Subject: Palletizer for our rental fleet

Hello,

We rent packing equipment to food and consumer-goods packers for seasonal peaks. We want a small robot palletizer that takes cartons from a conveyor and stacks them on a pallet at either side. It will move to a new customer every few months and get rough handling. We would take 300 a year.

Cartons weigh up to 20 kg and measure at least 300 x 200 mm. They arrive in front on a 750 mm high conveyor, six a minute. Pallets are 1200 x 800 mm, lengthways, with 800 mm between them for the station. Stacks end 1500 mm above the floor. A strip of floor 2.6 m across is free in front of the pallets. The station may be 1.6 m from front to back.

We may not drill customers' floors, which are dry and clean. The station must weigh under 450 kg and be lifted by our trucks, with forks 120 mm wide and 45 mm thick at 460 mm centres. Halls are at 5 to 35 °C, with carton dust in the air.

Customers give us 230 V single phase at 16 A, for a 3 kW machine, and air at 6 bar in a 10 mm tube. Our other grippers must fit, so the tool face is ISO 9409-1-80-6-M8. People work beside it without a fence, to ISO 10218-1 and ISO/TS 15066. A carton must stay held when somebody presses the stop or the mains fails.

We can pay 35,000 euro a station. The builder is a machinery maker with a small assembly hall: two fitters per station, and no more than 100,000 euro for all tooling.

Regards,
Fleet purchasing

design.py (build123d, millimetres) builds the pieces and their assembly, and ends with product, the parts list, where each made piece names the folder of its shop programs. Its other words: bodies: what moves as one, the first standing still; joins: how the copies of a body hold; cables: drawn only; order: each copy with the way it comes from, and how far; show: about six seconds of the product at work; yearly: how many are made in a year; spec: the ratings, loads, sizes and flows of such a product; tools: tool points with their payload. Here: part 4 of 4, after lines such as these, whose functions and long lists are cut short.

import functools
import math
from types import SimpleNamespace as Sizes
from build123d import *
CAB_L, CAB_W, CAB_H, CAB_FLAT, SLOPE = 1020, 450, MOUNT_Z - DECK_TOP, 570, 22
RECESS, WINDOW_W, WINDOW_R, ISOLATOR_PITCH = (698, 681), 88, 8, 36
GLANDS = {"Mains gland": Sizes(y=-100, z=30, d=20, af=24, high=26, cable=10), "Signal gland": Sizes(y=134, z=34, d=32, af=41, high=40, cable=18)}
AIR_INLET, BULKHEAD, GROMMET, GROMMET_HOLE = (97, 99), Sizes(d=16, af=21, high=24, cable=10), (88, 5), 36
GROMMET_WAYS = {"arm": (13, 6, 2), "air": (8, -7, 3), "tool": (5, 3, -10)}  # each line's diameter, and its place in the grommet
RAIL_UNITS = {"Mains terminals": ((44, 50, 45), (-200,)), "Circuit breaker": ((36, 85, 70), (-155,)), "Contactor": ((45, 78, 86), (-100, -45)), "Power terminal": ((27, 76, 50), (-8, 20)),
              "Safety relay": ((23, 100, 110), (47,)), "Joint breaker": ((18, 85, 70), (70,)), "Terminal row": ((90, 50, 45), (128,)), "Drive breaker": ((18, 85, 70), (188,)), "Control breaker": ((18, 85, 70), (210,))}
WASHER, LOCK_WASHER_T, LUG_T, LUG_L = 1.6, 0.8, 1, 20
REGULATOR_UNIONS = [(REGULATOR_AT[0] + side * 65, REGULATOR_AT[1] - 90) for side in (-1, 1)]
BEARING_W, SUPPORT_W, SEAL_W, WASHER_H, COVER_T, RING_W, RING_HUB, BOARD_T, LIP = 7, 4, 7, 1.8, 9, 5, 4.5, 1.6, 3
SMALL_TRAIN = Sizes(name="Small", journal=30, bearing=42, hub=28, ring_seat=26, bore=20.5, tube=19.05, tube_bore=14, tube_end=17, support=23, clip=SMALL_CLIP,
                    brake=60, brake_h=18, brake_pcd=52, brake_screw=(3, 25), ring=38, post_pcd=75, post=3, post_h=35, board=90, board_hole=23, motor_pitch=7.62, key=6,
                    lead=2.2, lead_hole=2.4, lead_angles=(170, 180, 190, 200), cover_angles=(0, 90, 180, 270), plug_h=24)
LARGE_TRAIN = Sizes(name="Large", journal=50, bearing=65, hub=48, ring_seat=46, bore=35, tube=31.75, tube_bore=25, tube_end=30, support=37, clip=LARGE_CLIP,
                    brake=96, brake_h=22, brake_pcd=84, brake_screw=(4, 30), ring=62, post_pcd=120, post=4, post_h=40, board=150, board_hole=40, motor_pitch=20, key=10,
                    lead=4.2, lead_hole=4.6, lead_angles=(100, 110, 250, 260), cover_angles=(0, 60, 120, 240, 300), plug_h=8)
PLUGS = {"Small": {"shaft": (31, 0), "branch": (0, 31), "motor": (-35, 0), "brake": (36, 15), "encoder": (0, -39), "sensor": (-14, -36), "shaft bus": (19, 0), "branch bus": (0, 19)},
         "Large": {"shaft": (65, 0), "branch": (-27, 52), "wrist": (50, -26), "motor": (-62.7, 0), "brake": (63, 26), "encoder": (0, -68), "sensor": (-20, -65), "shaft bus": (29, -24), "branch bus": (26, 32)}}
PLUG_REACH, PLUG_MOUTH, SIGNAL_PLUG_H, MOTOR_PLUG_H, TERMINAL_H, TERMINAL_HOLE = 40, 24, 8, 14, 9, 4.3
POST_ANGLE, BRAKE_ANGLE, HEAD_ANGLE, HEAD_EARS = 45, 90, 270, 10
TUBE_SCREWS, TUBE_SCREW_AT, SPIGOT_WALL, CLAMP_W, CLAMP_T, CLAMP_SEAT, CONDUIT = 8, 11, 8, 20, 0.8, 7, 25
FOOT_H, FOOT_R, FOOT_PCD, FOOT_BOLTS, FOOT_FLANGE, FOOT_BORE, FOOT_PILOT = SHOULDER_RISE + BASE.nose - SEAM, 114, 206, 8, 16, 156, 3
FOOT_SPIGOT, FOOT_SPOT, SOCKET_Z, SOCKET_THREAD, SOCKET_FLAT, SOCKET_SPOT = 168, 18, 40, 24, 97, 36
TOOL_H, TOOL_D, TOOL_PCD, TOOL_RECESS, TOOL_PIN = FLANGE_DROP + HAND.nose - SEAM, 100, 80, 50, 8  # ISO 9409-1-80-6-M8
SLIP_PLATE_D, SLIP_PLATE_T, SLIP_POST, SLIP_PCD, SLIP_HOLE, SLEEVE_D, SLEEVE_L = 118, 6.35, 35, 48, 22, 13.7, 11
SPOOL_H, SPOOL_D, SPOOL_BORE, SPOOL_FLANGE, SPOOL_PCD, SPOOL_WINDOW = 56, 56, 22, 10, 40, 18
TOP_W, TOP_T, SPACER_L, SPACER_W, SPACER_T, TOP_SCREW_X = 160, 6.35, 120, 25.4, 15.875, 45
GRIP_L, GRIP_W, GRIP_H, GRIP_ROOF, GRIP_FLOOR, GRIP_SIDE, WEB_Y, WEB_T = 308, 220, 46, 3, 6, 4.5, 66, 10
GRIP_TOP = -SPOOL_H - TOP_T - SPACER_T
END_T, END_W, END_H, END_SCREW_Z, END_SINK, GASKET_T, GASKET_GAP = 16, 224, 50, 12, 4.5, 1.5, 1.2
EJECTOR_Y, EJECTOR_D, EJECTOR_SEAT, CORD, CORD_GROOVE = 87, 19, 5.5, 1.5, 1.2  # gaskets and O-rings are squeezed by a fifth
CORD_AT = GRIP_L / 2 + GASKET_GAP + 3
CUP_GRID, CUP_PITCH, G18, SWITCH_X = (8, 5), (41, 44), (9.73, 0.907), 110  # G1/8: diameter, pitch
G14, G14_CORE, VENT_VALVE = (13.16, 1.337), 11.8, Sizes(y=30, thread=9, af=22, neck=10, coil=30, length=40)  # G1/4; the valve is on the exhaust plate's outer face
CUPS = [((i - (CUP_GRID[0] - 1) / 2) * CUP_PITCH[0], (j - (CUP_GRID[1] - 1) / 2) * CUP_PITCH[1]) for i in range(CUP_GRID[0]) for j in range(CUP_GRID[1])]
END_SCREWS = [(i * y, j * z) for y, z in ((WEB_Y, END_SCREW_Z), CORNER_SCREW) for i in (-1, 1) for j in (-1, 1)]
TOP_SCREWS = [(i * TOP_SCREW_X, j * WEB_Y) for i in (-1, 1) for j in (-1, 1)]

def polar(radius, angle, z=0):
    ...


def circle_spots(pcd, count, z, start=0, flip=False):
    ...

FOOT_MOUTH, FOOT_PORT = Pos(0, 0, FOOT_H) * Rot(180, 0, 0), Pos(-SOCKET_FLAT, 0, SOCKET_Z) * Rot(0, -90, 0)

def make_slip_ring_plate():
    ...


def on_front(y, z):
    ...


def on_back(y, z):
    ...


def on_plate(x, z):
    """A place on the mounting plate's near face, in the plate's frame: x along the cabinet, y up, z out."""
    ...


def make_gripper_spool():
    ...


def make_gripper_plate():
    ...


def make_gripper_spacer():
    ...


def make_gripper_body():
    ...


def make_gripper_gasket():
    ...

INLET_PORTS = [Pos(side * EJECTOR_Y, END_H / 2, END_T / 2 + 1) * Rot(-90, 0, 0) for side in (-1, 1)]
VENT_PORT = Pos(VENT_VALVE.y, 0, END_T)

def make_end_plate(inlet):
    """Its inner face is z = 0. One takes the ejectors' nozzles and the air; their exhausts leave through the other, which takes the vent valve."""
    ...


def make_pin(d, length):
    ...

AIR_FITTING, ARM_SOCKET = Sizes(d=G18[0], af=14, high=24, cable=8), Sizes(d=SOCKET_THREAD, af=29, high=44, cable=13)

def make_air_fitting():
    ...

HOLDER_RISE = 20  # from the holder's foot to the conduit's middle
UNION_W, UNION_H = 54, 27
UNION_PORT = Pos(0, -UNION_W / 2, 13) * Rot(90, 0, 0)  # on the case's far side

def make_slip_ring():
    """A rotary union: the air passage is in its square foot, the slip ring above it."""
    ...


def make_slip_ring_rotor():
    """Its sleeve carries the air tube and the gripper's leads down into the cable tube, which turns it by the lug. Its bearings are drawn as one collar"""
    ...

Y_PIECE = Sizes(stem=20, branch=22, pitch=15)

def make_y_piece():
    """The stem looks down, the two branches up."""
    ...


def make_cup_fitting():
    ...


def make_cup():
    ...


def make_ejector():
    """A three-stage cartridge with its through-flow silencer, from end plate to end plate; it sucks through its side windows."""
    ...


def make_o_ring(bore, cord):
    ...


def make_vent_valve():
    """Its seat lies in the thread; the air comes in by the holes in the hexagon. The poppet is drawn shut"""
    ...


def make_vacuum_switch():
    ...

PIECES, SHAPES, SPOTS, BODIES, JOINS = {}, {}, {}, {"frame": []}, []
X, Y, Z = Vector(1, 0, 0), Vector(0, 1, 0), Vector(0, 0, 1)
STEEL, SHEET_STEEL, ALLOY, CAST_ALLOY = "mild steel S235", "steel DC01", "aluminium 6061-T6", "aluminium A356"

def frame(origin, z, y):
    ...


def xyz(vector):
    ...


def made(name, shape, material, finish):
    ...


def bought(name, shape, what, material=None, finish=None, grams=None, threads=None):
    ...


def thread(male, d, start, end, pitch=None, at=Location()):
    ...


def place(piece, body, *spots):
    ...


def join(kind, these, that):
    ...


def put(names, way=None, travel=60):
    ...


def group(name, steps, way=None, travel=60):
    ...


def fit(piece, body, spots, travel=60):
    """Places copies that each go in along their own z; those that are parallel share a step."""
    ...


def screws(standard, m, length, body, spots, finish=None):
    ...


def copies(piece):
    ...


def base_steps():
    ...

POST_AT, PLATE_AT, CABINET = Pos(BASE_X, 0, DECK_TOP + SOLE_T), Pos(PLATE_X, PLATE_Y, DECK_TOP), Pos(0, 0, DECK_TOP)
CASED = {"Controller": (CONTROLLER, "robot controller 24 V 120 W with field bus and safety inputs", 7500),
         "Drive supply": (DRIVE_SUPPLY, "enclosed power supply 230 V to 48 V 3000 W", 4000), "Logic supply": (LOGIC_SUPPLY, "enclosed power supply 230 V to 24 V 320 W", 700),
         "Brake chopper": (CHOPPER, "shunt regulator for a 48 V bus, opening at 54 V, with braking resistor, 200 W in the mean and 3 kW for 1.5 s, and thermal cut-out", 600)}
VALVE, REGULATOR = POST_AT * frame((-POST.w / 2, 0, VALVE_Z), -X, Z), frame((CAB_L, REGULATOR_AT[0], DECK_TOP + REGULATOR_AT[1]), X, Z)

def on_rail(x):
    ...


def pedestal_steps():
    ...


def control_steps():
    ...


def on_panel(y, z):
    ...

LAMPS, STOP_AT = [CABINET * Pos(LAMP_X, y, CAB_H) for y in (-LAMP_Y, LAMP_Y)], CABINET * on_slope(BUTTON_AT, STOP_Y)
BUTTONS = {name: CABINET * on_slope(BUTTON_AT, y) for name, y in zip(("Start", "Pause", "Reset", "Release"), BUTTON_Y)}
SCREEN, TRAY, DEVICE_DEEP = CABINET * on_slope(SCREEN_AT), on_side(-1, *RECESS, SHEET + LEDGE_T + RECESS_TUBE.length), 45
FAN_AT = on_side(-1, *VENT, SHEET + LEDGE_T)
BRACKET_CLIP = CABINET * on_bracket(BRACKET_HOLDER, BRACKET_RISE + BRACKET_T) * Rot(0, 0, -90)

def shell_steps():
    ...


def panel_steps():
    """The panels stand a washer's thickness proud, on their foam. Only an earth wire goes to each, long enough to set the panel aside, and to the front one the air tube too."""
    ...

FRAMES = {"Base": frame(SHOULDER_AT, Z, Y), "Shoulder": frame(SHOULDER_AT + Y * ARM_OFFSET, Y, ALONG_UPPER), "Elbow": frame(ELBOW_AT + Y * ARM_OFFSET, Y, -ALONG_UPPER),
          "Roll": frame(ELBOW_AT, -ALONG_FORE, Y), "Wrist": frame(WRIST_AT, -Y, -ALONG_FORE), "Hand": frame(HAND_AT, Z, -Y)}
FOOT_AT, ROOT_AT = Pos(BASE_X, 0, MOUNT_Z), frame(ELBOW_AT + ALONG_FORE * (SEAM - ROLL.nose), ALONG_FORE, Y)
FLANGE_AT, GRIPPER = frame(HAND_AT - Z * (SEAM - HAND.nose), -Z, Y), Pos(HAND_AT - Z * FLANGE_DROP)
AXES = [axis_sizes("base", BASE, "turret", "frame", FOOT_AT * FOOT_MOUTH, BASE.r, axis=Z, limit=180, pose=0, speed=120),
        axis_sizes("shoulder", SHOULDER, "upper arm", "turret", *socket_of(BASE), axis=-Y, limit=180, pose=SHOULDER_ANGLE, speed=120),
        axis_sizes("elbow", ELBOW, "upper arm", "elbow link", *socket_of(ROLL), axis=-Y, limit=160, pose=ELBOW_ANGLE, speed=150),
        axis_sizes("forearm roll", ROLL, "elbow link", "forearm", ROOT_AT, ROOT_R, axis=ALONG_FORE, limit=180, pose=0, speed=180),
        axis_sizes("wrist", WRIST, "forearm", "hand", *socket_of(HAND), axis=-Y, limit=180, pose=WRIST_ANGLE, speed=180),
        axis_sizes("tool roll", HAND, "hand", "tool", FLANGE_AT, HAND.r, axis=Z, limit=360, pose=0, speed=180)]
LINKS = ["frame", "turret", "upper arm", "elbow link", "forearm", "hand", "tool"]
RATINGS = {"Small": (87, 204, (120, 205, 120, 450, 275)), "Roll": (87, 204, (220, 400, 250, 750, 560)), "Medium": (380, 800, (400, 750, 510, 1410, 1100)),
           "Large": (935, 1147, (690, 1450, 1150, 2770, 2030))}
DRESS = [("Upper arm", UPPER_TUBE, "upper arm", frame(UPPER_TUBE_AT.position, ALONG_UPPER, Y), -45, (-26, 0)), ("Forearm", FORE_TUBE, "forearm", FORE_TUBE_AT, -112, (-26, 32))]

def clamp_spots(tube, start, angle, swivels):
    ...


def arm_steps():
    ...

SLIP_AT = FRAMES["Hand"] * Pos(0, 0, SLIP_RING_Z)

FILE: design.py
def slip_ring_steps():
    what, under = "rotary union with one air passage G1/8, 10 bar, and slip ring 6 x 2 A, 24 V, with drive sleeve", circle_spots(SLIP_PCD, 4, 0, 45, flip=True)
    threads = [thread(False, 4, 0, -10, at=spot) for spot in under] + [thread(False, G18[0], 0, -9, G18[1], UNION_PORT)]
    case = place(bought("Slip ring", make_slip_ring, what, "aluminium", "black paint", 240, threads), "hand", SLIP_AT)
    sleeve = place(bought("Slip ring rotor", make_slip_ring_rotor, what, "aluminium", "aluminium", 40), "tool", SLIP_AT)
    steps = put(place(made("Slip ring plate", make_slip_ring_plate, ALLOY, "aluminium"), "hand", SLIP_AT * Pos(0, 0, -SLIP_PLATE_T))) + put(case + sleeve, Z, 100)
    steps += screws("ISO4762", 4, 12, "hand", [SLIP_AT * Pos(0, 0, -SLIP_PLATE_T) * spot for spot in under]) + air_fittings("hand", [SLIP_AT * UNION_PORT])
    return group("slip ring", steps, Z, 100) + screws("ISO4762", 3, 12, "hand", [SLIP_AT * spot for spot in circle_spots(SMALL_TRAIN.post_pcd, 4, 0, POST_ANGLE)])


def pipe(low, high):
    return [thread(True, G18[0], low, high, G18[1])]


def air_fittings(body, spots):
    return fit(bought("Air fitting", make_air_fitting, "push-in fitting G1/8 with sealing ring, for 8 mm tube", "brass", "nickel", 16, pipe(0, -7)), body, spots, 12)


# ---------------------------------------------------------------- gripper
PROFILE_AT = GRIPPER * Pos(0, 0, GRIP_TOP - GRIP_H / 2)
Y_PIECE_AT = GRIPPER * Pos(-92, 0, -12) * Rot(0, -64, 0) * Rot(0, 0, 90)  # it hangs in its three tubes
END_AT = {side: PROFILE_AT * frame((side * (GRIP_L / 2 + GASKET_GAP), 0, 0), X * side, Z) for side in (-1, 1)}


def ejector_steps(y):
    spot = PROFILE_AT * Pos(0, y, 0) * Rot(0, 90, 0)
    ejector = place(bought("Ejector", make_ejector, "three-stage vacuum ejector cartridge with non-return flaps and silencer, 6 bar, 340 l/min", "PA6", "black plastic", 60), "tool", spot)
    rings = place(bought("Ejector O-ring", lambda: make_o_ring(EJECTOR_D - 2 * CORD, CORD), f"ORING {EJECTOR_D - 2 * CORD:g}x{CORD}"), "tool", *[spot * Pos(0, 0, z) for z in (-CORD_AT, CORD_AT)])
    return group(f"ejector {ejector[0][-1]}", put(ejector) + put(rings[:1], -X, 10) + put(rings[1:], X, 10), X, GRIP_L + 20)


def gripper_steps():
    pin = place(bought("Flange pin", lambda: make_pin(TOOL_PIN, 16), "ISO2338 8x16"), "tool", GRIPPER * Pos(0, TOOL_PCD / 2, -8))
    join("press", pin, AXES[-1].socket)
    steps = put(pin, -Z, 15) + put(place(made("Gripper spool", make_gripper_spool, ALLOY, "aluminium"), "tool", GRIPPER), -Z)
    steps += screws("ISO4762", 8, 25, "tool", [GRIPPER * spot for spot in circle_spots(TOOL_PCD, 6, -SPOOL_FLANGE, flip=True)])
    steps += put(place(made("Gripper plate", make_gripper_plate, ALLOY, "aluminium"), "tool", GRIPPER * Pos(0, 0, -SPOOL_H - TOP_T)), -Z)
    steps += screws("ISO4762", 6, 16, "tool", [GRIPPER * spot for spot in circle_spots(SPOOL_PCD, 4, -SPOOL_H - TOP_T, 45, flip=True)])
    pad = put(place(made("Gripper body", make_gripper_body, "aluminium 6063-T6", "aluminium"), "tool", PROFILE_AT))
    for side, name in ((-1, "Inlet plate"), (1, "Exhaust plate")):
        if side > 0:
            pad += ejector_steps(-EJECTOR_Y) + ejector_steps(EJECTOR_Y)
        pad += fit(made("Gripper gasket", make_gripper_gasket, "rubber NBR", "black rubber"), "tool", [END_AT[side] * Pos(0, 0, -(GASKET_T + GASKET_GAP) / 2)], 15)
        pad += fit(made(name, lambda side=side: make_end_plate(side < 0), ALLOY, "#17296b anodised aluminium"), "tool", [END_AT[side]], 15)
        pad += screws("ISO4762", 4, 20, "tool", [END_AT[side] * Pos(x, y, END_T - END_SINK) for x, y in END_SCREWS])
    pad += air_fittings("tool", [END_AT[-1] * port for port in INLET_PORTS])
    pad += fit(bought("Vacuum switch", make_vacuum_switch, "vacuum switch G1/8 with sealing ring, 24 V", "brass", "nickel", 20, pipe(0, -6)), "tool", [PROFILE_AT * Pos(SWITCH_X, 0, GRIP_H / 2)], 12)
    what = "screw-in 2/2 solenoid vent valve G1/4 for vacuum, with sealing ring, 6 mm seat, normally closed, 24 V 6 W"
    pad += fit(bought("Vent valve", make_vent_valve, what, "aluminium", "black plastic", 130, [thread(True, G14[0], 0, -VENT_VALVE.thread, G14[1])]), "tool", [END_AT[1] * VENT_PORT], 15)
    what, spots = "bellows suction cup 40 mm, 2.5 folds, on a G1/8 nipple with sealing ring and 0.8 mm restrictor", [PROFILE_AT * Pos(x, y, -GRIP_H / 2) for x, y in CUPS]
    nipples = place(bought("Cup nipple", make_cup_fitting, what, "aluminium", "aluminium", 5, pipe(0, GRIP_FLOOR)), "tool", *spots)
    cups = place(bought("Suction cup", make_cup, what, "silicone", "#1565c8 rubber", 10), "tool", *spots)
    pad += put(nipples, -Z, 12) + put(cups, -Z, 12)
    pad += fit(made("Gripper spacer", make_gripper_spacer, ALLOY, "aluminium"), "tool", [GRIPPER * Pos(0, y, GRIP_TOP) for y in (-WEB_Y, WEB_Y)])
    steps += group("gripper", pad, -Z) + screws("ISO4762", 5, 30, "tool", [GRIPPER * Pos(x, y, -SPOOL_H) for x, y in TOP_SCREWS])
    return steps + fit(bought("Y-piece", make_y_piece, "push-in Y union for 8 mm tube", "PBT-GF30", "#e4e6e8 plastic", 14), "tool", [Y_PIECE_AT], 20)


ORDER = base_steps() + pedestal_steps() + control_steps() + shell_steps() + arm_steps() + gripper_steps() + panel_steps()


# ================================================================ cables and hoses
BEND = 3  # the least radius, in diameters


def draped(d, finish, *points):
    """A cable that hangs in a smooth curve through (body, point) or (body, point, direction)."""
    at, through = [Vector(p[1]) for p in points], []
    for k, p in enumerate(points):
        sides = [(b - a).normalized() for a, b in zip(at[max(k - 1, 0):k + 1], at[max(k, 1):k + 2])]
        through.append([p[0], xyz(at[k]), xyz((Vector(p[2]) if len(p) > 2 else sum(sides, Vector())).normalized())])
    return {"d": d, "finish": finish, "through": through}


def bent(d, finish, *corners, bend=BEND):
    """A cable that runs straight from corner to corner, each a (body, point), with bends of so many diameters' radius."""
    at = [Vector(p[1]) for p in corners]
    legs = [b - a for a, b in zip(at, at[1:])]
    backs = [0, *[bend * d * math.tan(math.radians(a.get_angle(b)) / 2) for a, b in zip(legs, legs[1:])], 0]
    room = [0.98 * leg.length / max(a + b, 0.98 * leg.length) for leg, a, b in zip(legs, backs, backs[1:])]
    points = [(corners[0][0], at[0], legs[0])]
    for k in range(1, len(legs)):
        back = backs[k] * min(room[k - 1], room[k])
        points += [(corners[k][0], at[k] + leg.normalized() * way, leg) for leg, way in ((legs[k - 1], -back), (legs[k], back))]
    return draped(d, finish, *points, (corners[-1][0], at[-1], legs[-1]))


def laid(d, finish, *corners):
    """A cable in the cabinet."""
    return bent(d, finish, *[("frame", p) for p in corners], bend=4)


def on(body, spot, point, way=None):
    here = (spot * Pos(point)).position
    return (body, here, (spot * Pos(Vector(point) + Vector(way))).position - here) if way else (body, here)


# The harness is three loose cores that twist freely: 48 V (side 1), 0 V (side -1) and a sleeved bundle of seven signal wires (side 0).
# The power cores are 6 mm2 up to the elbow and 2.5 mm2 behind its fuse. Their contacts are poked into the plugs after threading.
HEAVY_CORE, LIGHT_CORE, SIGNAL_CORE, CORES = 4.2, 3, 3.5, {1: "red rubber", -1: "black rubber", 0: "grey rubber"}
FLAT_PITCH, UPRIGHT_PITCH, UPRIGHT_H = 10, 5.7, SMALL_TRAIN.plug_h
LANES = {"Small": {1: (1.5, 3.6), -1: (1.5, -3.6), 0: (-3, 0)}, "Large": {1: (0, 5), -1: (0, -5), 0: (-1, -9.5)}}  # in the cable tube
# the angles at which the cables go round a board's edge
EDGE = {"Small": {1: 86, -1: 94, 0: 66, "phases": (171, 180, 189), "sensor": 214, "encoder": 296, "brake": 33},
        "Large": {1: 61, -1: 68, 0: 78, "phases": (150, 174, 210), "sensor": 262, "encoder": 278, "brake": 30}}


def over_board(a, spot, high):
    return on(a.body, a.seat, (*tuple(spot)[:2], a.h.drive.z_board - BOARD_T - high))


def board_edge(a, angle):
    d = a.h.drive
    return polar(max(d.train.board, d.pot) / 2 + (5 if d.train is LARGE_TRAIN else 3.7), angle)


def into_plug(a, d, start, plug, high, top=0):
    """Across the board from start, and down into an upright plug that is so high."""
    top = max(top, high + BEND * d)
    return [over_board(a, start, top), over_board(a, plug, top), over_board(a, plug, high)]


def through_drive(a, d, side, before=15):
    """From the output side, through the cable tube, to the board's plug."""
    drive, t = a.h.drive, a.h.drive.train
    lane, plugs = LANES[t.name][side], PLUGS[t.name]
    mouth = [on(a.output, a.seat, (*lane, drive.z_out + drive.floor + before))]
    if not side:
        return mouth + into_plug(a, d, lane, plugs["shaft bus"], SIGNAL_PLUG_H)
    if d == HEAVY_CORE:
        return mouth + [over_board(a, lane, t.plug_h), over_board(a, (plugs["shaft"][0] - PLUG_MOUTH, side * FLAT_PITCH / 2), t.plug_h)]
    x, y = plugs.get("wrist", plugs["shaft"])
    return mouth + into_plug(a, d, lane, (x, y + side * UPRIGHT_PITCH / 2), UPRIGHT_H)


def into_branch(a, d, side):
    """From the board's plug, round its edge, and down beside the motor to the branch."""
    h, t = a.h, a.h.drive.train
    edge, (x, y) = board_edge(a, EDGE[t.name][side]), PLUGS[t.name]["branch" if side else "branch bus"]
    if not side:
        corners = into_plug(a, d, edge, (x, y), SIGNAL_PLUG_H, t.plug_h + 5)[::-1]
    elif d == HEAVY_CORE:
        y -= side * FLAT_PITCH / 2
        corners = [over_board(a, spot, t.plug_h) for spot in ((x + PLUG_MOUTH, y), (x + PLUG_REACH + 11 + 3 * side, y), edge)]
    else:
        corners = into_plug(a, d, edge, (x + side * UPRIGHT_PITCH / 2, y), UPRIGHT_H)[::-1]
    corners.append(on(a.body, a.seat, edge + Z * min(h.seat, -h.drive.seat_t - 20)))
    return corners + ([on(a.body, FRAMES[h.name], (5 * side, h.r + 35, 0 if side else 6))] if h.tube else [])


def joint_leads(a):
    """Motor phases, thermistor, brake and encoder: each goes round the board's edge to its plug or terminal on the cap's side."""
    d, t, large = a.h.drive, a.h.drive.train, a.h.drive.train is LARGE_TRAIN
    at, edge, plugs = (lambda spot, z: on(a.body, a.seat, spot + Z * z)), EDGE[t.name], PLUGS[t.name]
    winding, leads = d.z_stack - d.stack - d.winding, []
    for k, (hole, angle) in enumerate(zip(t.lead_angles, edge["phases"])):
        low, pin = d.z_brake - (BEND + (1.5 if k == 0 else 0)) * t.lead, (plugs["motor"][0], (1 - k) * t.motor_pitch)
        corners = [at(polar(d.lead_r, hole), winding), at(polar(d.lead_r, hole), low)] + ([at(polar(t.board / 2 + 3, 180 + math.copysign(52, angle - 180)), low)] if large else [])
        last = [over_board(a, board_edge(a, angle), TERMINAL_H), over_board(a, pin, TERMINAL_H)] if large else into_plug(a, t.lead, board_edge(a, angle), pin, MOTOR_PLUG_H, UPRIGHT_H + BEND * t.lead)
        leads.append(bent(t.lead, "orange rubber", *corners, at(board_edge(a, angle), low), *last))
    hole, coil, head = polar(d.lead_r, t.lead_angles[3]), d.z_brake - t.brake_h + 4, d.z_ring - 2
    for name, size, finish, start, z in (("sensor", 2, "white rubber", [at(hole, winding + 2), at(hole, d.z_brake - 22)], d.z_brake - 22), ("brake", 2, "red rubber", [at(polar(t.brake / 2, 21), coil)], coil),
                                         ("encoder", 2.5, "grey rubber", [at(polar(t.ring / 2 + 9.4, HEAD_ANGLE), head)], head)):
        leads.append(bent(size, finish, *start, at(board_edge(a, edge[name]), z), *into_plug(a, size, board_edge(a, edge[name]), plugs[name], SIGNAL_PLUG_H)))
    return leads


def harness():
    j1, j2, j3, j4, j5, j6 = AXES
    cables = []
    for side, finish in CORES.items():
        heavy, light = (HEAVY_CORE, LIGHT_CORE) if side else (SIGNAL_CORE, SIGNAL_CORE)
        foot = on("frame", FOOT_AT * FOOT_PORT, (0 if side else -3.5, 2.8 * side, -10))
        runs = ([foot] + through_drive(j1, heavy, side, FOOT_H - j1.h.drive.floor - SOCKET_Z), into_branch(j1, heavy, side) + through_drive(j2, heavy, side),
                into_branch(j2, heavy, side) + into_branch(j3, heavy, side)[::-1])
        cables += [bent(heavy, finish, *corners) for corners in runs]
        runs = (into_branch(j4, light, side) + through_drive(j3, light, side), into_branch(j5, light, side) + through_drive(j4, light, side), into_branch(j6, light, side) + through_drive(j5, light, side))
        cables += [bent(light, finish, *corners) for corners in runs]
    return cables


PALE, AIR_TUBE = "#e4e6e8 plastic", AIR_FITTING.cable


def tool_lines():
    """From the rotary union, the air tube and the leads of switch and vent valve go down J6's hollow shaft and leave by the spool's windows: they turn with the gripper."""
    top, y = SLIP_AT.position.Z - GRIPPER.position.Z + 38, Y_PIECE
    switch = bent(3.5, "black rubber", *[on("tool", GRIPPER, p) for p in ((0, -4, top), (0, -4, -SPOOL_H / 2), (SWITCH_X, 0, -SPOOL_H / 2), (SWITCH_X, 0, GRIP_TOP + 20))])
    air = bent(AIR_TUBE, PALE, on("tool", GRIPPER, (0, 1.9, top)), on("tool", GRIPPER, (0, 1.9, -SPOOL_H / 2 - 4)), on("tool", Y_PIECE_AT, (0, 0, -y.stem - 26)), on("tool", Y_PIECE_AT, (0, 0, 15 - y.stem)))
    branches = [draped(AIR_TUBE, PALE, *[on("tool", Y_PIECE_AT, (side * y.pitch / 2, 0, z), Z) for z in (y.branch - 15, y.branch + 2)], on("tool", GRIPPER, (-148, 46 * side, 6)),
                       *[on("tool", END_AT[-1] * port, (0, 0, z), -Z) for z in (30, 7)]) for side, port in zip((1, -1), INLET_PORTS)]
    coil = (GRIP_L / 2 + GASKET_GAP + END_T + VENT_VALVE.length / 2, VENT_VALVE.y)
    way = [(3.6, -3, top), (3.6, -3, 4 - SPOOL_H / 2), (45, 3, 4 - SPOOL_H / 2), (110, coil[1], GRIP_TOP + 8), (*coil, GRIP_TOP + 8), (*coil, GRIP_TOP - GRIP_H / 2 + VENT_VALVE.coil / 2)]
    return [switch, bent(2.5, PALE, *[on("tool", GRIPPER, p) for p in way]), air, *branches]


def dress_pack():
    """The conduit with its loop at the elbow, and the tube and cable that it carries to the rotary union.
    Its first bight is 950 long, where a half turn of the base asks 750; the tube's is 700, for the wrist."""
    (u1, u2), (f1, f2) = ([on(body, spot, (0, 0, HOLDER_RISE), Y) for spot in clamp_spots(tube, *where)[1]] for _, tube, body, *where in DRESS)
    clip = on("frame", BRACKET_CLIP, (0, 0, HOLDER_RISE), Y)
    mouth, end, down = clip[1] - X * 76, Vector(-714, -90, 1557), Vector(-0.12, 0, -1)
    rise = [("frame", (184, -178, 1087)), ("frame", (112, -268, 1098)), ("frame", (22, -325, 1114)), ("turret", (-30, -318, 1160)), ("turret", (-20, -255, 1222)), ("turret", (35, -125, 1290)), ("upper arm", (138, 55, 1362))]
    loop = [("upper arm", (-8, 140, 1996)), ("upper arm", (-2, 118, 2030)), ("upper arm", (28, 85, 2042)), ("upper arm", (60, 48, 2016)), ("upper arm", (60, 16, 1972)),
            ("elbow link", (22, -14, 1928)), ("elbow link", (-38, -42, 1908)), ("elbow link", (-135, -82, 1912)), ("forearm", (-228, -102, 1930))]
    conduit = draped(CONDUIT, "black plastic", ("frame", mouth, X), clip, *rise, u1, ("upper arm", (122, 140, 1730)), u2, *loop, f1,
                     ("forearm", (-490, -84, 1898)), ("forearm", (-598, -74, 1820)), f2, ("forearm", (-700, -84, 1640)), ("forearm", end, down))
    sensor = draped(4.5, "black rubber", ("forearm", end + Y * 5, down), ("forearm", (-726, -66, 1542)), ("forearm", (-742, -30, 1585)), ("forearm", (-712, 62, 1640)), ("hand", (-682, 215, 1700)),
                    ("hand", (-676, 250, 1770)), ("hand", (-700, 190, 1810)), on("hand", SLIP_AT, (-UNION_W / 2, 0, 14), X))
    tube = draped(AIR_TUBE, PALE, ("forearm", end - Y * 4, down), ("forearm", (-745, -96, 1528)), ("forearm", (-788, -78, 1556)), ("forearm", (-796, -20, 1600)), ("hand", (-742, 72, 1614)),
                  ("hand", (-708, 165, 1650)), ("hand", (-712, 265, 1705)), ("hand", (-748, 292, 1790)), *[on("hand", SLIP_AT * UNION_PORT, (0, 0, z), -Z) for z in (45, 7)])
    return [conduit, sensor, tube], mouth


def terminal(name, x, y=0):
    """A terminal of a unit on the mounting plate, and the point before it where the wire turns."""
    if name in CASED:
        unit = CASED[name][0]
        spot = PLATE_AT * on_plate(*unit.at) * Pos(x, 6 - unit.size[1] / 2, unit.size[2] - 8)
    else:
        size, places = RAIL_UNITS[name]
        spot = on_rail(places[0]) * Pos(x, y * 0.39 * size[1], 3 + 0.65 * size[2])
    return [spot.position, Vector(spot.position.X, min(WIRING_Y, spot.position.Y - 45), spot.position.Z)]


def behind(spot, depth, way=30):
    return [(spot * Pos(0, 0, -z)).position for z in (depth, depth + way)]


WIRING_Y = -112

def cabinet_wiring(mouth):
    power, low, earth = "black rubber", "blue rubber", "green rubber"
    row, hole = (lambda k, y=1: terminal("Terminal row", 7 * k - 39, y)), CABINET * Pos(*GROMMET, CAB_H)
    (mains, signal), air, blocks = (CABINET * on_front(gland.y, gland.z) for gland in GLANDS.values()), on_panel(*AIR_INLET), RAIL_UNITS["Power terminal"][1]
    plus, minus = (lambda x, y, along=along: terminal("Power terminal", along - blocks[0] + x, y) for along in blocks)
    isolator = lambda x, y: [(TRAY * Pos(x, y * v, -32)).position for v in (23, 60)]
    port = lambda unit, x, y=0: (unit * Pos(x, y, 29)).position
    inlet = lambda k, y: terminal("Mains terminals", 6 * k - 18, y)
    wires = [laid(10, power, (mains * Pos(0, 0, 26)).position, (70, -100, 160), (110, -170, 200), (inlet(1, -1)[0].X, -170, 200), (inlet(1, -1)[0].X, -170, inlet(1, -1)[0].Z), inlet(1, -1)[0]),
             laid(7, power, *inlet(0, 1), (560, -150, 690), (RECESS[0], -170, 690), *isolator(0, -1)[::-1]), laid(7, power, *isolator(0, 1), (540, -150, 870), *terminal("Circuit breaker", 0, 1)[::-1])]
    pairs = [(7, power, terminal("Circuit breaker", -8, -1), terminal("Drive supply", -90)), (5, power, terminal("Circuit breaker", 8, -1), terminal("Logic supply", -45)),
             (7, "red rubber", terminal("Drive supply", -40), terminal("Drive breaker", 0, -1)), (7, "red rubber", terminal("Drive breaker", 0, 1), terminal("Contactor", 0, -1)),
             (7, "red rubber", terminal("Brake chopper", -30), plus(6, -1)), (7, low, terminal("Brake chopper", 30), minus(6, -1)), (7, "red rubber", terminal("Contactor", 0, 1), terminal("Contactor", 55, 1)),
             (7, "red rubber", terminal("Contactor", 55, -1), plus(-6, -1)), (7, low, terminal("Drive supply", 90), minus(-6, -1)), (4, low, minus(7, 1), row(1)),
             (5, low, terminal("Logic supply", 0), terminal("Control breaker", 0, -1)),
             (5, low, terminal("Control breaker", 0, 1), row(4, -1)), (5, low, terminal("Logic supply", 40), row(5, -1)),
             (5, low, row(6, -1), terminal("Controller", 60)), (4, low, row(8, -1), terminal("Safety relay", 4, -1)), (3, low, terminal("Safety relay", -5, -1), terminal("Contactor", 70, -1)),
             (3, low, terminal("Safety relay", -5, 1), terminal("Contactor", 15, 1)), (6, "grey rubber", terminal("Controller", 100), row(10, -1)),
             (4, "red rubber", terminal("Drive supply", -15), terminal("Joint breaker", 0, -1)), (3, "red rubber", terminal("Joint breaker", 0, 1), row(11)),
             (5, "yellow rubber", terminal("Safety relay", 0, -1), row(11, -1)), (3, "yellow rubber", terminal("Safety relay", 9, -1), terminal("Controller", -20))]
    wires += [laid(d, finish, *a, *b[::-1]) for d, finish, a, b in pairs]
    ways = [[], [(820, -150, 660)], [(860, -195, 300), (480, -195, 300), (480, -195, 760)], [(520, 160, 300), (420, 160, 300), (420, 160, 890), (520, -100, 890)], [(400, -130, 900)]]  # from plate, hood, near, far and front panel
    for k, (lug, way) in enumerate(zip(SPOTS["Earth lug"], ways)):
        start = [(lug * Pos(0, y, z)).position for y, z in ((LUG_L, 2.5), (LUG_L + 45, 2.5), (LUG_L + 45, 2.5 + (40 if way else 150)))]
        wires.append(laid(4, earth, *start, *way, *inlet(2 + k, 1)[::-1]))
    wires += [laid(4, power, *behind(STOP_AT, DEVICE_DEEP), *terminal("Safety relay", 4, 1)[::-1]),
              laid(3, power, *[(FAN_AT * Pos(0, -v, -14)).position for v in (60, 85)], (640, -190, 760), *row(9)[::-1]),
              laid(6, "grey rubber", *behind(SCREEN * Pos(0, -110, 0), 42), (800, -172, 800), (800, -172, 200), *terminal("Controller", 20)[::-1])]
    wires += [laid(3, power, *behind(spot, DEVICE_DEEP), (700 + 8 * k, -70, 880), *row(3 + k)[::-1]) for k, spot in enumerate(LAMPS)]
    wires += [laid(3, power, *behind(spot, DEVICE_DEEP, 20), (900, -100, 812), *row(5 + k)[::-1]) for k, spot in enumerate(BUTTONS.values())]
    at = lambda name, z: (hole * Pos(*GROMMET_WAYS[name][1:], z)).position
    through = lambda name, finish, *corners: bent(GROMMET_WAYS[name][0], finish, *[("frame", p) for p in corners])
    sheath = Vector(plus(0, 1)[0].X, WIRING_Y, 830)  # here the arm cable's 0 V cores and its signal bundle leave it
    wires += [through("arm", power, *plus(0, 1), (sheath.X, WIRING_Y, 930), (160, WIRING_Y, 930), at("arm", -80), at("arm", 42), (FOOT_AT * FOOT_PORT * Pos(0, 0, ARM_SOCKET.high)).position),
              laid(3, power, port(VALVE, 0, 70), port(VALVE, 0, 100), (190, -130, 840), (700, -110, 850), *row(2)[::-1]),
              laid(3, power, *[(VALVE * Pos(0, 0, z)).position for z in (72, 95)], (118, -130, 666), (760, -130, 680), *row(2, -1)[::-1])]  # the pressure switch
    wires += [laid(d, finish, sheath, (end[1].X, WIRING_Y, 800), *end[::-1]) for d, finish, end in ((7, low, minus(-5, 1)), (5, "grey rubber", row(0)))]
    for name, finish, inside in (("air", PALE, [port(VALVE, 25), port(VALVE, 80), (81, -74, 900)]), ("tool", earth, [*row(10), (660, -122, 900), (120, -122, 900)])):
        _, x, y = GROMMET_WAYS[name]
        wires.append(through(name, finish, *inside, at(name, -45), at(name, 26), (20 + x, -70, 1070), (22 + x, mouth.Y + 0.8 * y, mouth.Z), mouth + Y * (0.8 * y)))
    back, feed = (lambda z, spot=spot: (CABINET * on_back(*spot) * Pos(0, 0, z)).position for spot in REGULATOR_UNIONS)
    wires += [laid(10, PALE, (air * Pos(0, 0, -10)).position, (90, AIR_INLET[0], 229), (170, feed(0).Y, 229), (feed(-120).X, feed(0).Y, 229), feed(-120), feed(-10)),
              laid(10, PALE, back(-10), back(-90), (830, 130, back(0).Z), (port(VALVE, 0).X, 130, back(0).Z), port(VALVE, -130), port(VALVE, -25))]
    wires += [laid(10, PALE, union(10), union(85), port(REGULATOR, side * 65), port(REGULATOR, side * 25)) for side, union in ((-1, back), (1, feed))]
    for k in (-1, 1):  # to the conveyor and the pallet sensors
        wires.append(laid(7, power, (signal * Pos(0, 4 * k, 40)).position, (70, 134 + 4 * k, 164), (90, -182, 176 + 4 * k), (500, -182, 176 + 4 * k), *terminal("Controller", -90 + 10 * k)[::-1]))
        wires.append(draped(7, power, on("frame", signal, (0, 4 * k, 40), Z), ("frame", (-120, 134 + 6 * k, 142)), ("frame", (-240, 134 + 8 * k, 154 + 7 * k)), ("frame", (-324, 112 + 8 * k, 104)), ("frame", (-300, 104 + 8 * k, 46)), ("frame", (-170, 110 + 8 * k, 4), X)))
    wires.append(draped(10, power, on("frame", mains, (0, 0, 26), Z), ("frame", (-130, -92, 140)), ("frame", (-270, 10, 148)), ("frame", (-330, 78, 104)), ("frame", (-306, 82, 48)), ("frame", (-170, 86, 5), X)))
    wires.append(draped(10, PALE, on("frame", air, (0, 0, 10), Z), ("frame", (-203, 97, 217)), ("frame", (-310, 97, 146)), ("frame", (-334, 94, 84)), ("frame", (-290, 94, 32)), ("frame", (-170, 98, 5), X)))
    return wires


DRESS_PACK, CONDUIT_MOUTH = dress_pack()
# Mains, 230 V 16 A: gland, mains terminals, isolator, two-pole breaker, then both supplies. Mounting plate, hood and the three panels each have
#   an earth wire of their own; deck and pedestal are earthed by the plate's screws, the arm by its connector.
# 48 V drive rail, 46 A for seconds and 40 A in the mean: drive supply, C40 breaker, two contactors in series, 125 A power terminals, arm connector, then from
#   board to board on 50 A plugs; a 20 A fuse on the elbow's board guards the thinner cores to J4, J5 and J6. The controller plans each move within the
#   2.2 kW that keep the socket under 3. The chopper, on the arm's side of the contactors, burns what the motors give back. Each board's bridge drives its own motor, and
#   is turned down by the thermistors in winding and bridge. Phase current, rated / peak, A rms: J2 50 / 62, J1 and J3 25 / 53, J4 to J6 7 / 16.
# 48 V control rail, 2 A: taken off before the contactors by the C2 joint breaker, in the signal bundle. It alone feeds each board's controller,
#   encoder head (5 V) and brake (24 V, by half duty), so nothing that a motor gives back can hold a brake open.
# 24 V, 13 A: logic supply, C10 breaker, terminal row; controller 5 A, touchscreen 1 A, safety relay and contactor coils 0.6 A, fan, valve, lamps.
# The stop button's two contacts open the safety relay. It tells the controller at once to brake; the longest stop, the shoulder's from 120 deg/s with
#   20 kg going down at full reach, takes 0.9 s within the drive's peak. After 1.2 s the relay drops both contactors and the two torque-off lines of
#   the signal bundle. On each board, line A cuts the gate drivers' supply and line B shuts them down, and either one breaks the brake coil's own
#   loop, whatever the firmware does. The air valve is normally open and the vent valve normally closed, so the suction stays on while there is air; if the mains fail at full speed, a small, heavy carton may still slide.
# Rotor and output each have an absolute ring, so a drive commutates and takes up its load before its brake opens.
# While the release button is held, its line bridges those two breaks, and the joint chosen on the screen has its brake eased, without drive power.
# Buttons, lamps, valve and pressure switch are on the controller's inputs and outputs by the terminal row. Vacuum switch and vent valve reach them
#   through J6's hollow shaft, the slip ring and the conduit. The field bus runs in the signal bundle, and ends in the hand's terminating plug.
# Air, 6 bar: front bulkhead, filter-regulator with shut-off valve outside on the back, solenoid valve, conduit, rotary union, J6's hollow shaft,
#   Y-piece, ejectors. The air tube and the sensor cable run on through the conduit; they are drawn up to its two ends
# To set a carton down, the air valve shuts and the vent valve opens: its 6 mm seat fills the gripper's 2.1 l in 0.4 s.
CABLES = harness() + [lead for a in AXES for lead in joint_leads(a)] + tool_lines() + DRESS_PACK + cabinet_wiring(CONDUIT_MOUTH)

if __name__ == "__main__":
    assembly = Compound(children=[
        *copies("Deck"),  # Deck
        *copies("Front beam"),  # Front beam
        *copies("Rear beam"),  # Rear beam
        *copies("Stiffener"),  # Stiffener
        *copies("Skirt"),  # Skirt
        *copies("Near collar"),  # Near collar
        *copies("Outrigger"),  # Outrigger
        *copies("Outrigger plug"),  # Outrigger plug
        *copies("Weld nut"),  # Weld nut
        *copies("Outrigger foot stud"),  # Outrigger foot stud
        *copies("Outrigger foot pad"),  # Outrigger foot pad
        *copies("Lock nut"),  # Lock nut
        *copies("Set screw M6x10"),  # Set screw M6x10
        *copies("Beam plug"),  # Beam plug
        *copies("Collar"),  # Collar
        *copies("Large foot stud"),  # Large foot stud
        *copies("Large foot pad"),  # Large foot pad
        *copies("Small foot stud"),  # Small foot stud
        *copies("Small foot pad"),  # Small foot pad
        *copies("Button screw M8x12"),  # Button screw M8x12
        *copies("Pedestal sole"),  # Pedestal sole
        *copies("Pedestal post"),  # Pedestal post
        *copies("Pedestal head"),  # Pedestal head
        *copies("Gusset"),  # Gusset
        *copies("Cap screw M12x30"),  # Cap screw M12x30
        *copies("Foot pin"),  # Foot pin
        *copies("Head gasket"),  # Head gasket
        *copies("Air valve"),  # Air valve
        *copies("Cap screw M6x10"),  # Cap screw M6x10
        *copies("Pressure switch"),  # Pressure switch
        *copies("Mounting plate"),  # Mounting plate
        *copies("Earth stud"),  # Earth stud
        *copies("Earth lock washer"),  # Earth lock washer
        *copies("Earth lug"),  # Earth lug
        *copies("Locking nut M5"),  # Locking nut M5
        *copies("Clinch nut M6"),  # Clinch nut M6
        *copies("Clinch nut M5"),  # Clinch nut M5
        *copies("Clinch nut M4"),  # Clinch nut M4
        *copies("Controller"),  # Controller
        *copies("Drive supply"),  # Drive supply
        *copies("Cap screw M5x8"),  # Cap screw M5x8
        *copies("Logic supply"),  # Logic supply
        *copies("Cap screw M4x8"),  # Cap screw M4x8
        *copies("Brake chopper"),  # Brake chopper
        *copies("Rail"),  # Rail
        *copies("Button screw M5x8"),  # Button screw M5x8
        *copies("Mains terminals"),  # Mains terminals
        *copies("Circuit breaker"),  # Circuit breaker
        *copies("Contactor"),  # Contactor
        *copies("Power terminal"),  # Power terminal
        *copies("Safety relay"),  # Safety relay
        *copies("Joint breaker"),  # Joint breaker
        *copies("Terminal row"),  # Terminal row
        *copies("Drive breaker"),  # Drive breaker
        *copies("Control breaker"),  # Control breaker
        *copies("Washer M8"),  # Washer M8
        *copies("Cap screw M8x16"),  # Cap screw M8x16
        *copies("Washer M6"),  # Washer M6
        *copies("Cap screw M6x12"),  # Cap screw M6x12
        *copies("Hood"),  # Hood
        *copies("Front ledge"),  # Front ledge
        *copies("Side frame"),  # Side frame
        *copies("Near ledge"),  # Near ledge
        *copies("Isolator recess"),  # Isolator recess
        *copies("Recess floor"),  # Recess floor
        *copies("Fan"),  # Fan
        *copies("Clinch stud"),  # Clinch stud
        *copies("Locking nut M4"),  # Locking nut M4
        *copies("Isolator"),  # Isolator
        *copies("Isolator plate"),  # Isolator plate
        *copies("Isolator knob"),  # Isolator knob
        *copies("Button screw M4x12"),  # Button screw M4x12
        *copies("Side ledge"),  # Side ledge
        *copies("Grommet"),  # Grommet
        *copies("Mains gland"),  # Mains gland
        *copies("Mains gland nut"),  # Mains gland nut
        *copies("Signal gland"),  # Signal gland
        *copies("Signal gland nut"),  # Signal gland nut
        *copies("Air inlet"),  # Air inlet
        *copies("Air inlet nut"),  # Air inlet nut
        *copies("Filter regulator"),  # Filter regulator
        *copies("Cap screw M6x16"),  # Cap screw M6x16
        *copies("Locking nut M6"),  # Locking nut M6
        *copies("Lamp"),  # Lamp
        *copies("Lamp dome"),  # Lamp dome
        *copies("Device ring"),  # Device ring
        *copies("Stop button"),  # Stop button
        *copies("Stop head"),  # Stop head
        *copies("Start button"),  # Start button
        *copies("Pause button"),  # Pause button
        *copies("Reset button"),  # Reset button
        *copies("Release button"),  # Release button
        *copies("Touchscreen"),  # Touchscreen
        *copies("Bracket post"),  # Bracket post
        *copies("Bracket holder"),  # Bracket holder
        *copies("Conduit bracket"),  # Conduit bracket
        *copies("Cap screw M6x40"),  # Cap screw M6x40
        *copies("Base housing"),  # Base housing
        *copies("Shoulder housing"),  # Shoulder housing
        *copies("Elbow housing"),  # Elbow housing
        *copies("Roll housing"),  # Roll housing
        *copies("Wrist housing"),  # Wrist housing
        *copies("Hand housing"),  # Hand housing
        *copies("Arm foot"),  # Arm foot
        *copies("Forearm root"),  # Forearm root
        *copies("Tool flange"),  # Tool flange
        *copies("Arm connector"),  # Arm connector
        *copies("Cap screw M10x35"),  # Cap screw M10x35
        *copies("Upper arm tube"),  # Upper arm tube
        *copies("Countersunk screw M6x14"),  # Countersunk screw M6x14
        *copies("Forearm tube"),  # Forearm tube
        *copies("Countersunk screw M5x12"),  # Countersunk screw M5x12
        *copies("Medium rotor shaft"),  # Medium rotor shaft
        *copies("Medium rotor"),  # Medium rotor
        *copies("Large rotor bearing inner ring"),  # Large rotor bearing inner ring
        *copies("Large rotor bearing outer ring"),  # Large rotor bearing outer ring
        *copies("Large circlip"),  # Large circlip
        *copies("Large tube bearing inner ring"),  # Large tube bearing inner ring
        *copies("Large tube bearing outer ring"),  # Large tube bearing outer ring
        *copies("Medium motor housing"),  # Medium motor housing
        *copies("Medium stator"),  # Medium stator
        *copies("Medium rear cover"),  # Medium rear cover
        *copies("Large wave washer"),  # Large wave washer
        *copies("Large shaft seal"),  # Large shaft seal
        *copies("Large brake"),  # Large brake
        *copies("Large brake disc"),  # Large brake disc
        *copies("Large motor ring"),  # Large motor ring
        *copies("Large encoder head"),  # Large encoder head
        *copies("Large key"),  # Large key
        *copies("Large lead bush"),  # Large lead bush
        *copies("Cap screw M4x16"),  # Cap screw M4x16
        *copies("Cap screw M4x30"),  # Cap screw M4x30
        *copies("Cap screw M3x8"),  # Cap screw M3x8
        *copies("Medium flexspline"),  # Medium flexspline
        *copies("Medium circular spline"),  # Medium circular spline
        *copies("Medium output bearing outer ring"),  # Medium output bearing outer ring
        *copies("Medium output bearing inner ring"),  # Medium output bearing inner ring
        *copies("Medium wave generator"),  # Medium wave generator
        *copies("O-ring 140x1.5"),  # O-ring 140x1.5
        *copies("O-ring 104x1"),  # O-ring 104x1
        *copies("Bearing spacer"),  # Bearing spacer
        *copies("Steady bearing outer ring"),  # Steady bearing outer ring
        *copies("Steady bearing inner ring"),  # Steady bearing inner ring
        *copies("Cap screw M6x90"),  # Cap screw M6x90
        *copies("Base output flange"),  # Base output flange
        *copies("Base cable tube"),  # Base cable tube
        *copies("Cap screw M6x70"),  # Cap screw M6x70
        *copies("Large output ring"),  # Large output ring
        *copies("Set screw M3x4"),  # Set screw M3x4
        *copies("Heat block"),  # Heat block
        *copies("Heat pad"),  # Heat pad
        *copies("Cap screw M4x35"),  # Cap screw M4x35
        *copies("Standoff M4x40"),  # Standoff M4x40
        *copies("Large driver board"),  # Large driver board
        *copies("Standoff M4x25"),  # Standoff M4x25
        *copies("Spring pin 8x14"),  # Spring pin 8x14
        *copies("Countersunk screw M6x20"),  # Countersunk screw M6x20
        *copies("Gap band 186"),  # Gap band 186
        *copies("Large rotor shaft"),  # Large rotor shaft
        *copies("Large rotor"),  # Large rotor
        *copies("Large motor housing"),  # Large motor housing
        *copies("Large stator"),  # Large stator
        *copies("Large rear cover"),  # Large rear cover
        *copies("Large flexspline"),  # Large flexspline
        *copies("Large circular spline"),  # Large circular spline
        *copies("Large output bearing outer ring"),  # Large output bearing outer ring
        *copies("Large output bearing inner ring"),  # Large output bearing inner ring
        *copies("Large wave generator"),  # Large wave generator
        *copies("O-ring 172x1.5"),  # O-ring 172x1.5
        *copies("O-ring 129x1"),  # O-ring 129x1
        *copies("Cap screw M8x55"),  # Cap screw M8x55
        *copies("Large output flange"),  # Large output flange
        *copies("Large cable tube"),  # Large cable tube
        *copies("Cap screw M8x45"),  # Cap screw M8x45
        *copies("Standoff M4x20"),  # Standoff M4x20
        *copies("Cap screw M6x50"),  # Cap screw M6x50
        *copies("Medium output flange"),  # Medium output flange
        *copies("Medium cable tube"),  # Medium cable tube
        *copies("Spring pin 8x18"),  # Spring pin 8x18
        *copies("Countersunk screw M8x20"),  # Countersunk screw M8x20
        *copies("Gap band 222"),  # Gap band 222
        *copies("Roll rotor shaft"),  # Roll rotor shaft
        *copies("Small rotor"),  # Small rotor
        *copies("Small rotor bearing inner ring"),  # Small rotor bearing inner ring
        *copies("Small rotor bearing outer ring"),  # Small rotor bearing outer ring
        *copies("Small circlip"),  # Small circlip
        *copies("Small tube bearing inner ring"),  # Small tube bearing inner ring
        *copies("Small tube bearing outer ring"),  # Small tube bearing outer ring
        *copies("Roll motor housing"),  # Roll motor housing
        *copies("Small stator"),  # Small stator
        *copies("Small rear cover"),  # Small rear cover
        *copies("Small wave washer"),  # Small wave washer
        *copies("Small shaft seal"),  # Small shaft seal
        *copies("Small brake"),  # Small brake
        *copies("Small brake disc"),  # Small brake disc
        *copies("Small motor ring"),  # Small motor ring
        *copies("Small encoder head"),  # Small encoder head
        *copies("Small key"),  # Small key
        *copies("Small lead bush"),  # Small lead bush
        *copies("Cap screw M3x16"),  # Cap screw M3x16
        *copies("Cap screw M3x25"),  # Cap screw M3x25
        *copies("Roll flexspline"),  # Roll flexspline
        *copies("Roll circular spline"),  # Roll circular spline
        *copies("Roll output bearing outer ring"),  # Roll output bearing outer ring
        *copies("Roll output bearing inner ring"),  # Roll output bearing inner ring
        *copies("Roll wave generator"),  # Roll wave generator
        *copies("O-ring 114x1.5"),  # O-ring 114x1.5
        *copies("O-ring 83x1"),  # O-ring 83x1
        *copies("Cap screw M5x40"),  # Cap screw M5x40
        *copies("Roll output flange"),  # Roll output flange
        *copies("Roll cable tube"),  # Roll cable tube
        *copies("Cap screw M5x30"),  # Cap screw M5x30
        *copies("Small output ring"),  # Small output ring
        *copies("Standoff M3x35"),  # Standoff M3x35
        *copies("Small driver board"),  # Small driver board
        *copies("Standoff M3x65"),  # Standoff M3x65
        *copies("Gap band 180"),  # Gap band 180
        *copies("Small rotor shaft"),  # Small rotor shaft
        *copies("Small motor housing"),  # Small motor housing
        *copies("Small flexspline"),  # Small flexspline
        *copies("Small circular spline"),  # Small circular spline
        *copies("Small output bearing outer ring"),  # Small output bearing outer ring
        *copies("Small output bearing inner ring"),  # Small output bearing inner ring
        *copies("Small wave generator"),  # Small wave generator
        *copies("O-ring 88x1.5"),  # O-ring 88x1.5
        *copies("O-ring 66x1"),  # O-ring 66x1
        *copies("Small output flange"),  # Small output flange
        *copies("Small cable tube"),  # Small cable tube
        *copies("Cap screw M4x25"),  # Cap screw M4x25
        *copies("Standoff M3x30"),  # Standoff M3x30
        *copies("Countersunk screw M6x16"),  # Countersunk screw M6x16
        *copies("Gap band 150"),  # Gap band 150
        *copies("Spring pin 6x10"),  # Spring pin 6x10
        *copies("Countersunk screw M5x14"),  # Countersunk screw M5x14
        *copies("Gap band 118"),  # Gap band 118
        *copies("Base cap"),  # Base cap
        *copies("Base cap gasket"),  # Base cap gasket
        *copies("Cap screw M4x10"),  # Cap screw M4x10
        *copies("Shoulder cap"),  # Shoulder cap
        *copies("Shoulder cap gasket"),  # Shoulder cap gasket
        *copies("Elbow cap"),  # Elbow cap
        *copies("Elbow cap gasket"),  # Elbow cap gasket
        *copies("Roll cap"),  # Roll cap
        *copies("Roll cap gasket"),  # Roll cap gasket
        *copies("Wrist cap"),  # Wrist cap
        *copies("Wrist cap gasket"),  # Wrist cap gasket
        *copies("Hand cap"),  # Hand cap
        *copies("Hand cap gasket"),  # Hand cap gasket
        *copies("Sleeve seal"),  # Sleeve seal
        *copies("Slip ring"),  # Slip ring
        *copies("Slip ring rotor"),  # Slip ring rotor
        *copies("Slip ring plate"),  # Slip ring plate
        *copies("Cap screw M4x12"),  # Cap screw M4x12
        *copies("Air fitting"),  # Air fitting
        *copies("Cap screw M3x12"),  # Cap screw M3x12
        *copies("Upper arm clamp"),  # Upper arm clamp
        *copies("Arm holder"),  # Arm holder
        *copies("Forearm clamp"),  # Forearm clamp
        *copies("Flange pin"),  # Flange pin
        *copies("Gripper spool"),  # Gripper spool
        *copies("Cap screw M8x25"),  # Cap screw M8x25
        *copies("Gripper plate"),  # Gripper plate
        *copies("Gripper body"),  # Gripper body
        *copies("Gripper gasket"),  # Gripper gasket
        *copies("Inlet plate"),  # Inlet plate
        *copies("Cap screw M4x20"),  # Cap screw M4x20
        *copies("Ejector"),  # Ejector
        *copies("Ejector O-ring"),  # Ejector O-ring
        *copies("Exhaust plate"),  # Exhaust plate
        *copies("Vacuum switch"),  # Vacuum switch
        *copies("Vent valve"),  # Vent valve
        *copies("Cup nipple"),  # Cup nipple
        *copies("Suction cup"),  # Suction cup
        *copies("Gripper spacer"),  # Gripper spacer
        *copies("Y-piece"),  # Y-piece
        *copies("Near panel"),  # Near panel
        *copies("Near panel gasket"),  # Near panel gasket
        *copies("Far panel"),  # Far panel
        *copies("Far panel gasket"),  # Far panel gasket
        *copies("Inlet filter"),  # Inlet filter
        *copies("Front panel"),  # Front panel
        *copies("Front panel gasket"),  # Front panel gasket
    ])


def joints_and_drives():
    """The ranges are the joints' own. The controller's work-space limits keep the links off each other and the cabinet."""
    joints, couples, drives = [], [], []
    for a, on, moves in zip(AXES, LINKS, LINKS[1:]):
        d, at = a.h.drive, xyz(a.mouth.position)
        joints.append({"name": a.name, "type": "hinge", "on": on, "moves": moves, "at": at, "axis": xyz(a.axis), "range": [-a.limit - a.pose, a.limit - a.pose]})
        joints.append({"name": f"{a.name} rotor", "type": "hinge", "on": a.body, "moves": f"{a.name} rotor", "at": at, "axis": xyz(a.axis)})
        ratio = (d.ratio + 1) * (1 if a.body == on else -1)  # the flexspline is held and the circular spline is the output
        couples.append({"follows": f"{a.name} rotor", "drive": a.name, "ratio": ratio, "between": a.cam + (a.spline if a.body == on else a.hat), "unit": True})
        drives.append({"joint": a.name, "by": a.motor, "rated": RATINGS[d.gear.name][0], "peak": RATINGS[d.gear.name][1], "speed": a.speed, "brake": True})
    return {"joints": joints, "couples": couples, "drives": drives}


def tool_down(base, shoulder, elbow, turn, seconds, roll=0):
    return {"move": {"base": base, "shoulder": shoulder, "elbow": elbow, "forearm roll": roll, "wrist": -shoulder - elbow, "tool roll": turn}, "seconds": seconds}


product = {
    "name": "Collaborative palletizer on a cabinet base",
    "yearly": 300,
    "pieces": PIECES,
    "bodies": BODIES,
    "joins": JOINS,
    **joints_and_drives(),
    # 20 kg of carton; with the gripper the arm carries 26 kg
    "tools": [{"on": "Gripper body-1", "at": xyz((PROFILE_AT * Pos(0, 0, -GRIP_H / 2 - 49)).position), "payload_kg": 20}],
    "cables": CABLES,
    "order": ORDER,
    "show": [tool_down(0, 22, 12, 0, 0.8), tool_down(0, -5, 5, 0, 0.6), tool_down(95, 5, 10, -95, 1, roll=12), tool_down(95, 45, 8, -185, 0.8), tool_down(95, 0, 8, -95, 0.7),
             tool_down(0, 22, 12, 0, 1), tool_down(-95, 0, 8, 95, 1, roll=-12), tool_down(-95, 35, 12, 185, 0.8), tool_down(0, 0, 0, 0, 1.2)],
    "spec": {"grams": 370000, "volts": 230, "watts": 3000, "mates": [["Tool flange-1", "PCD 80"]],
             "flows": [{"of": "air", "bar": 6, "in": xyz((END_AT[-1] * port * Pos(0, 0, 20)).position), "out": xyz((END_AT[1] * Pos(-port.position.X, 0, END_T - 2)).position), "bore": 2} for port in INLET_PORTS]},
}
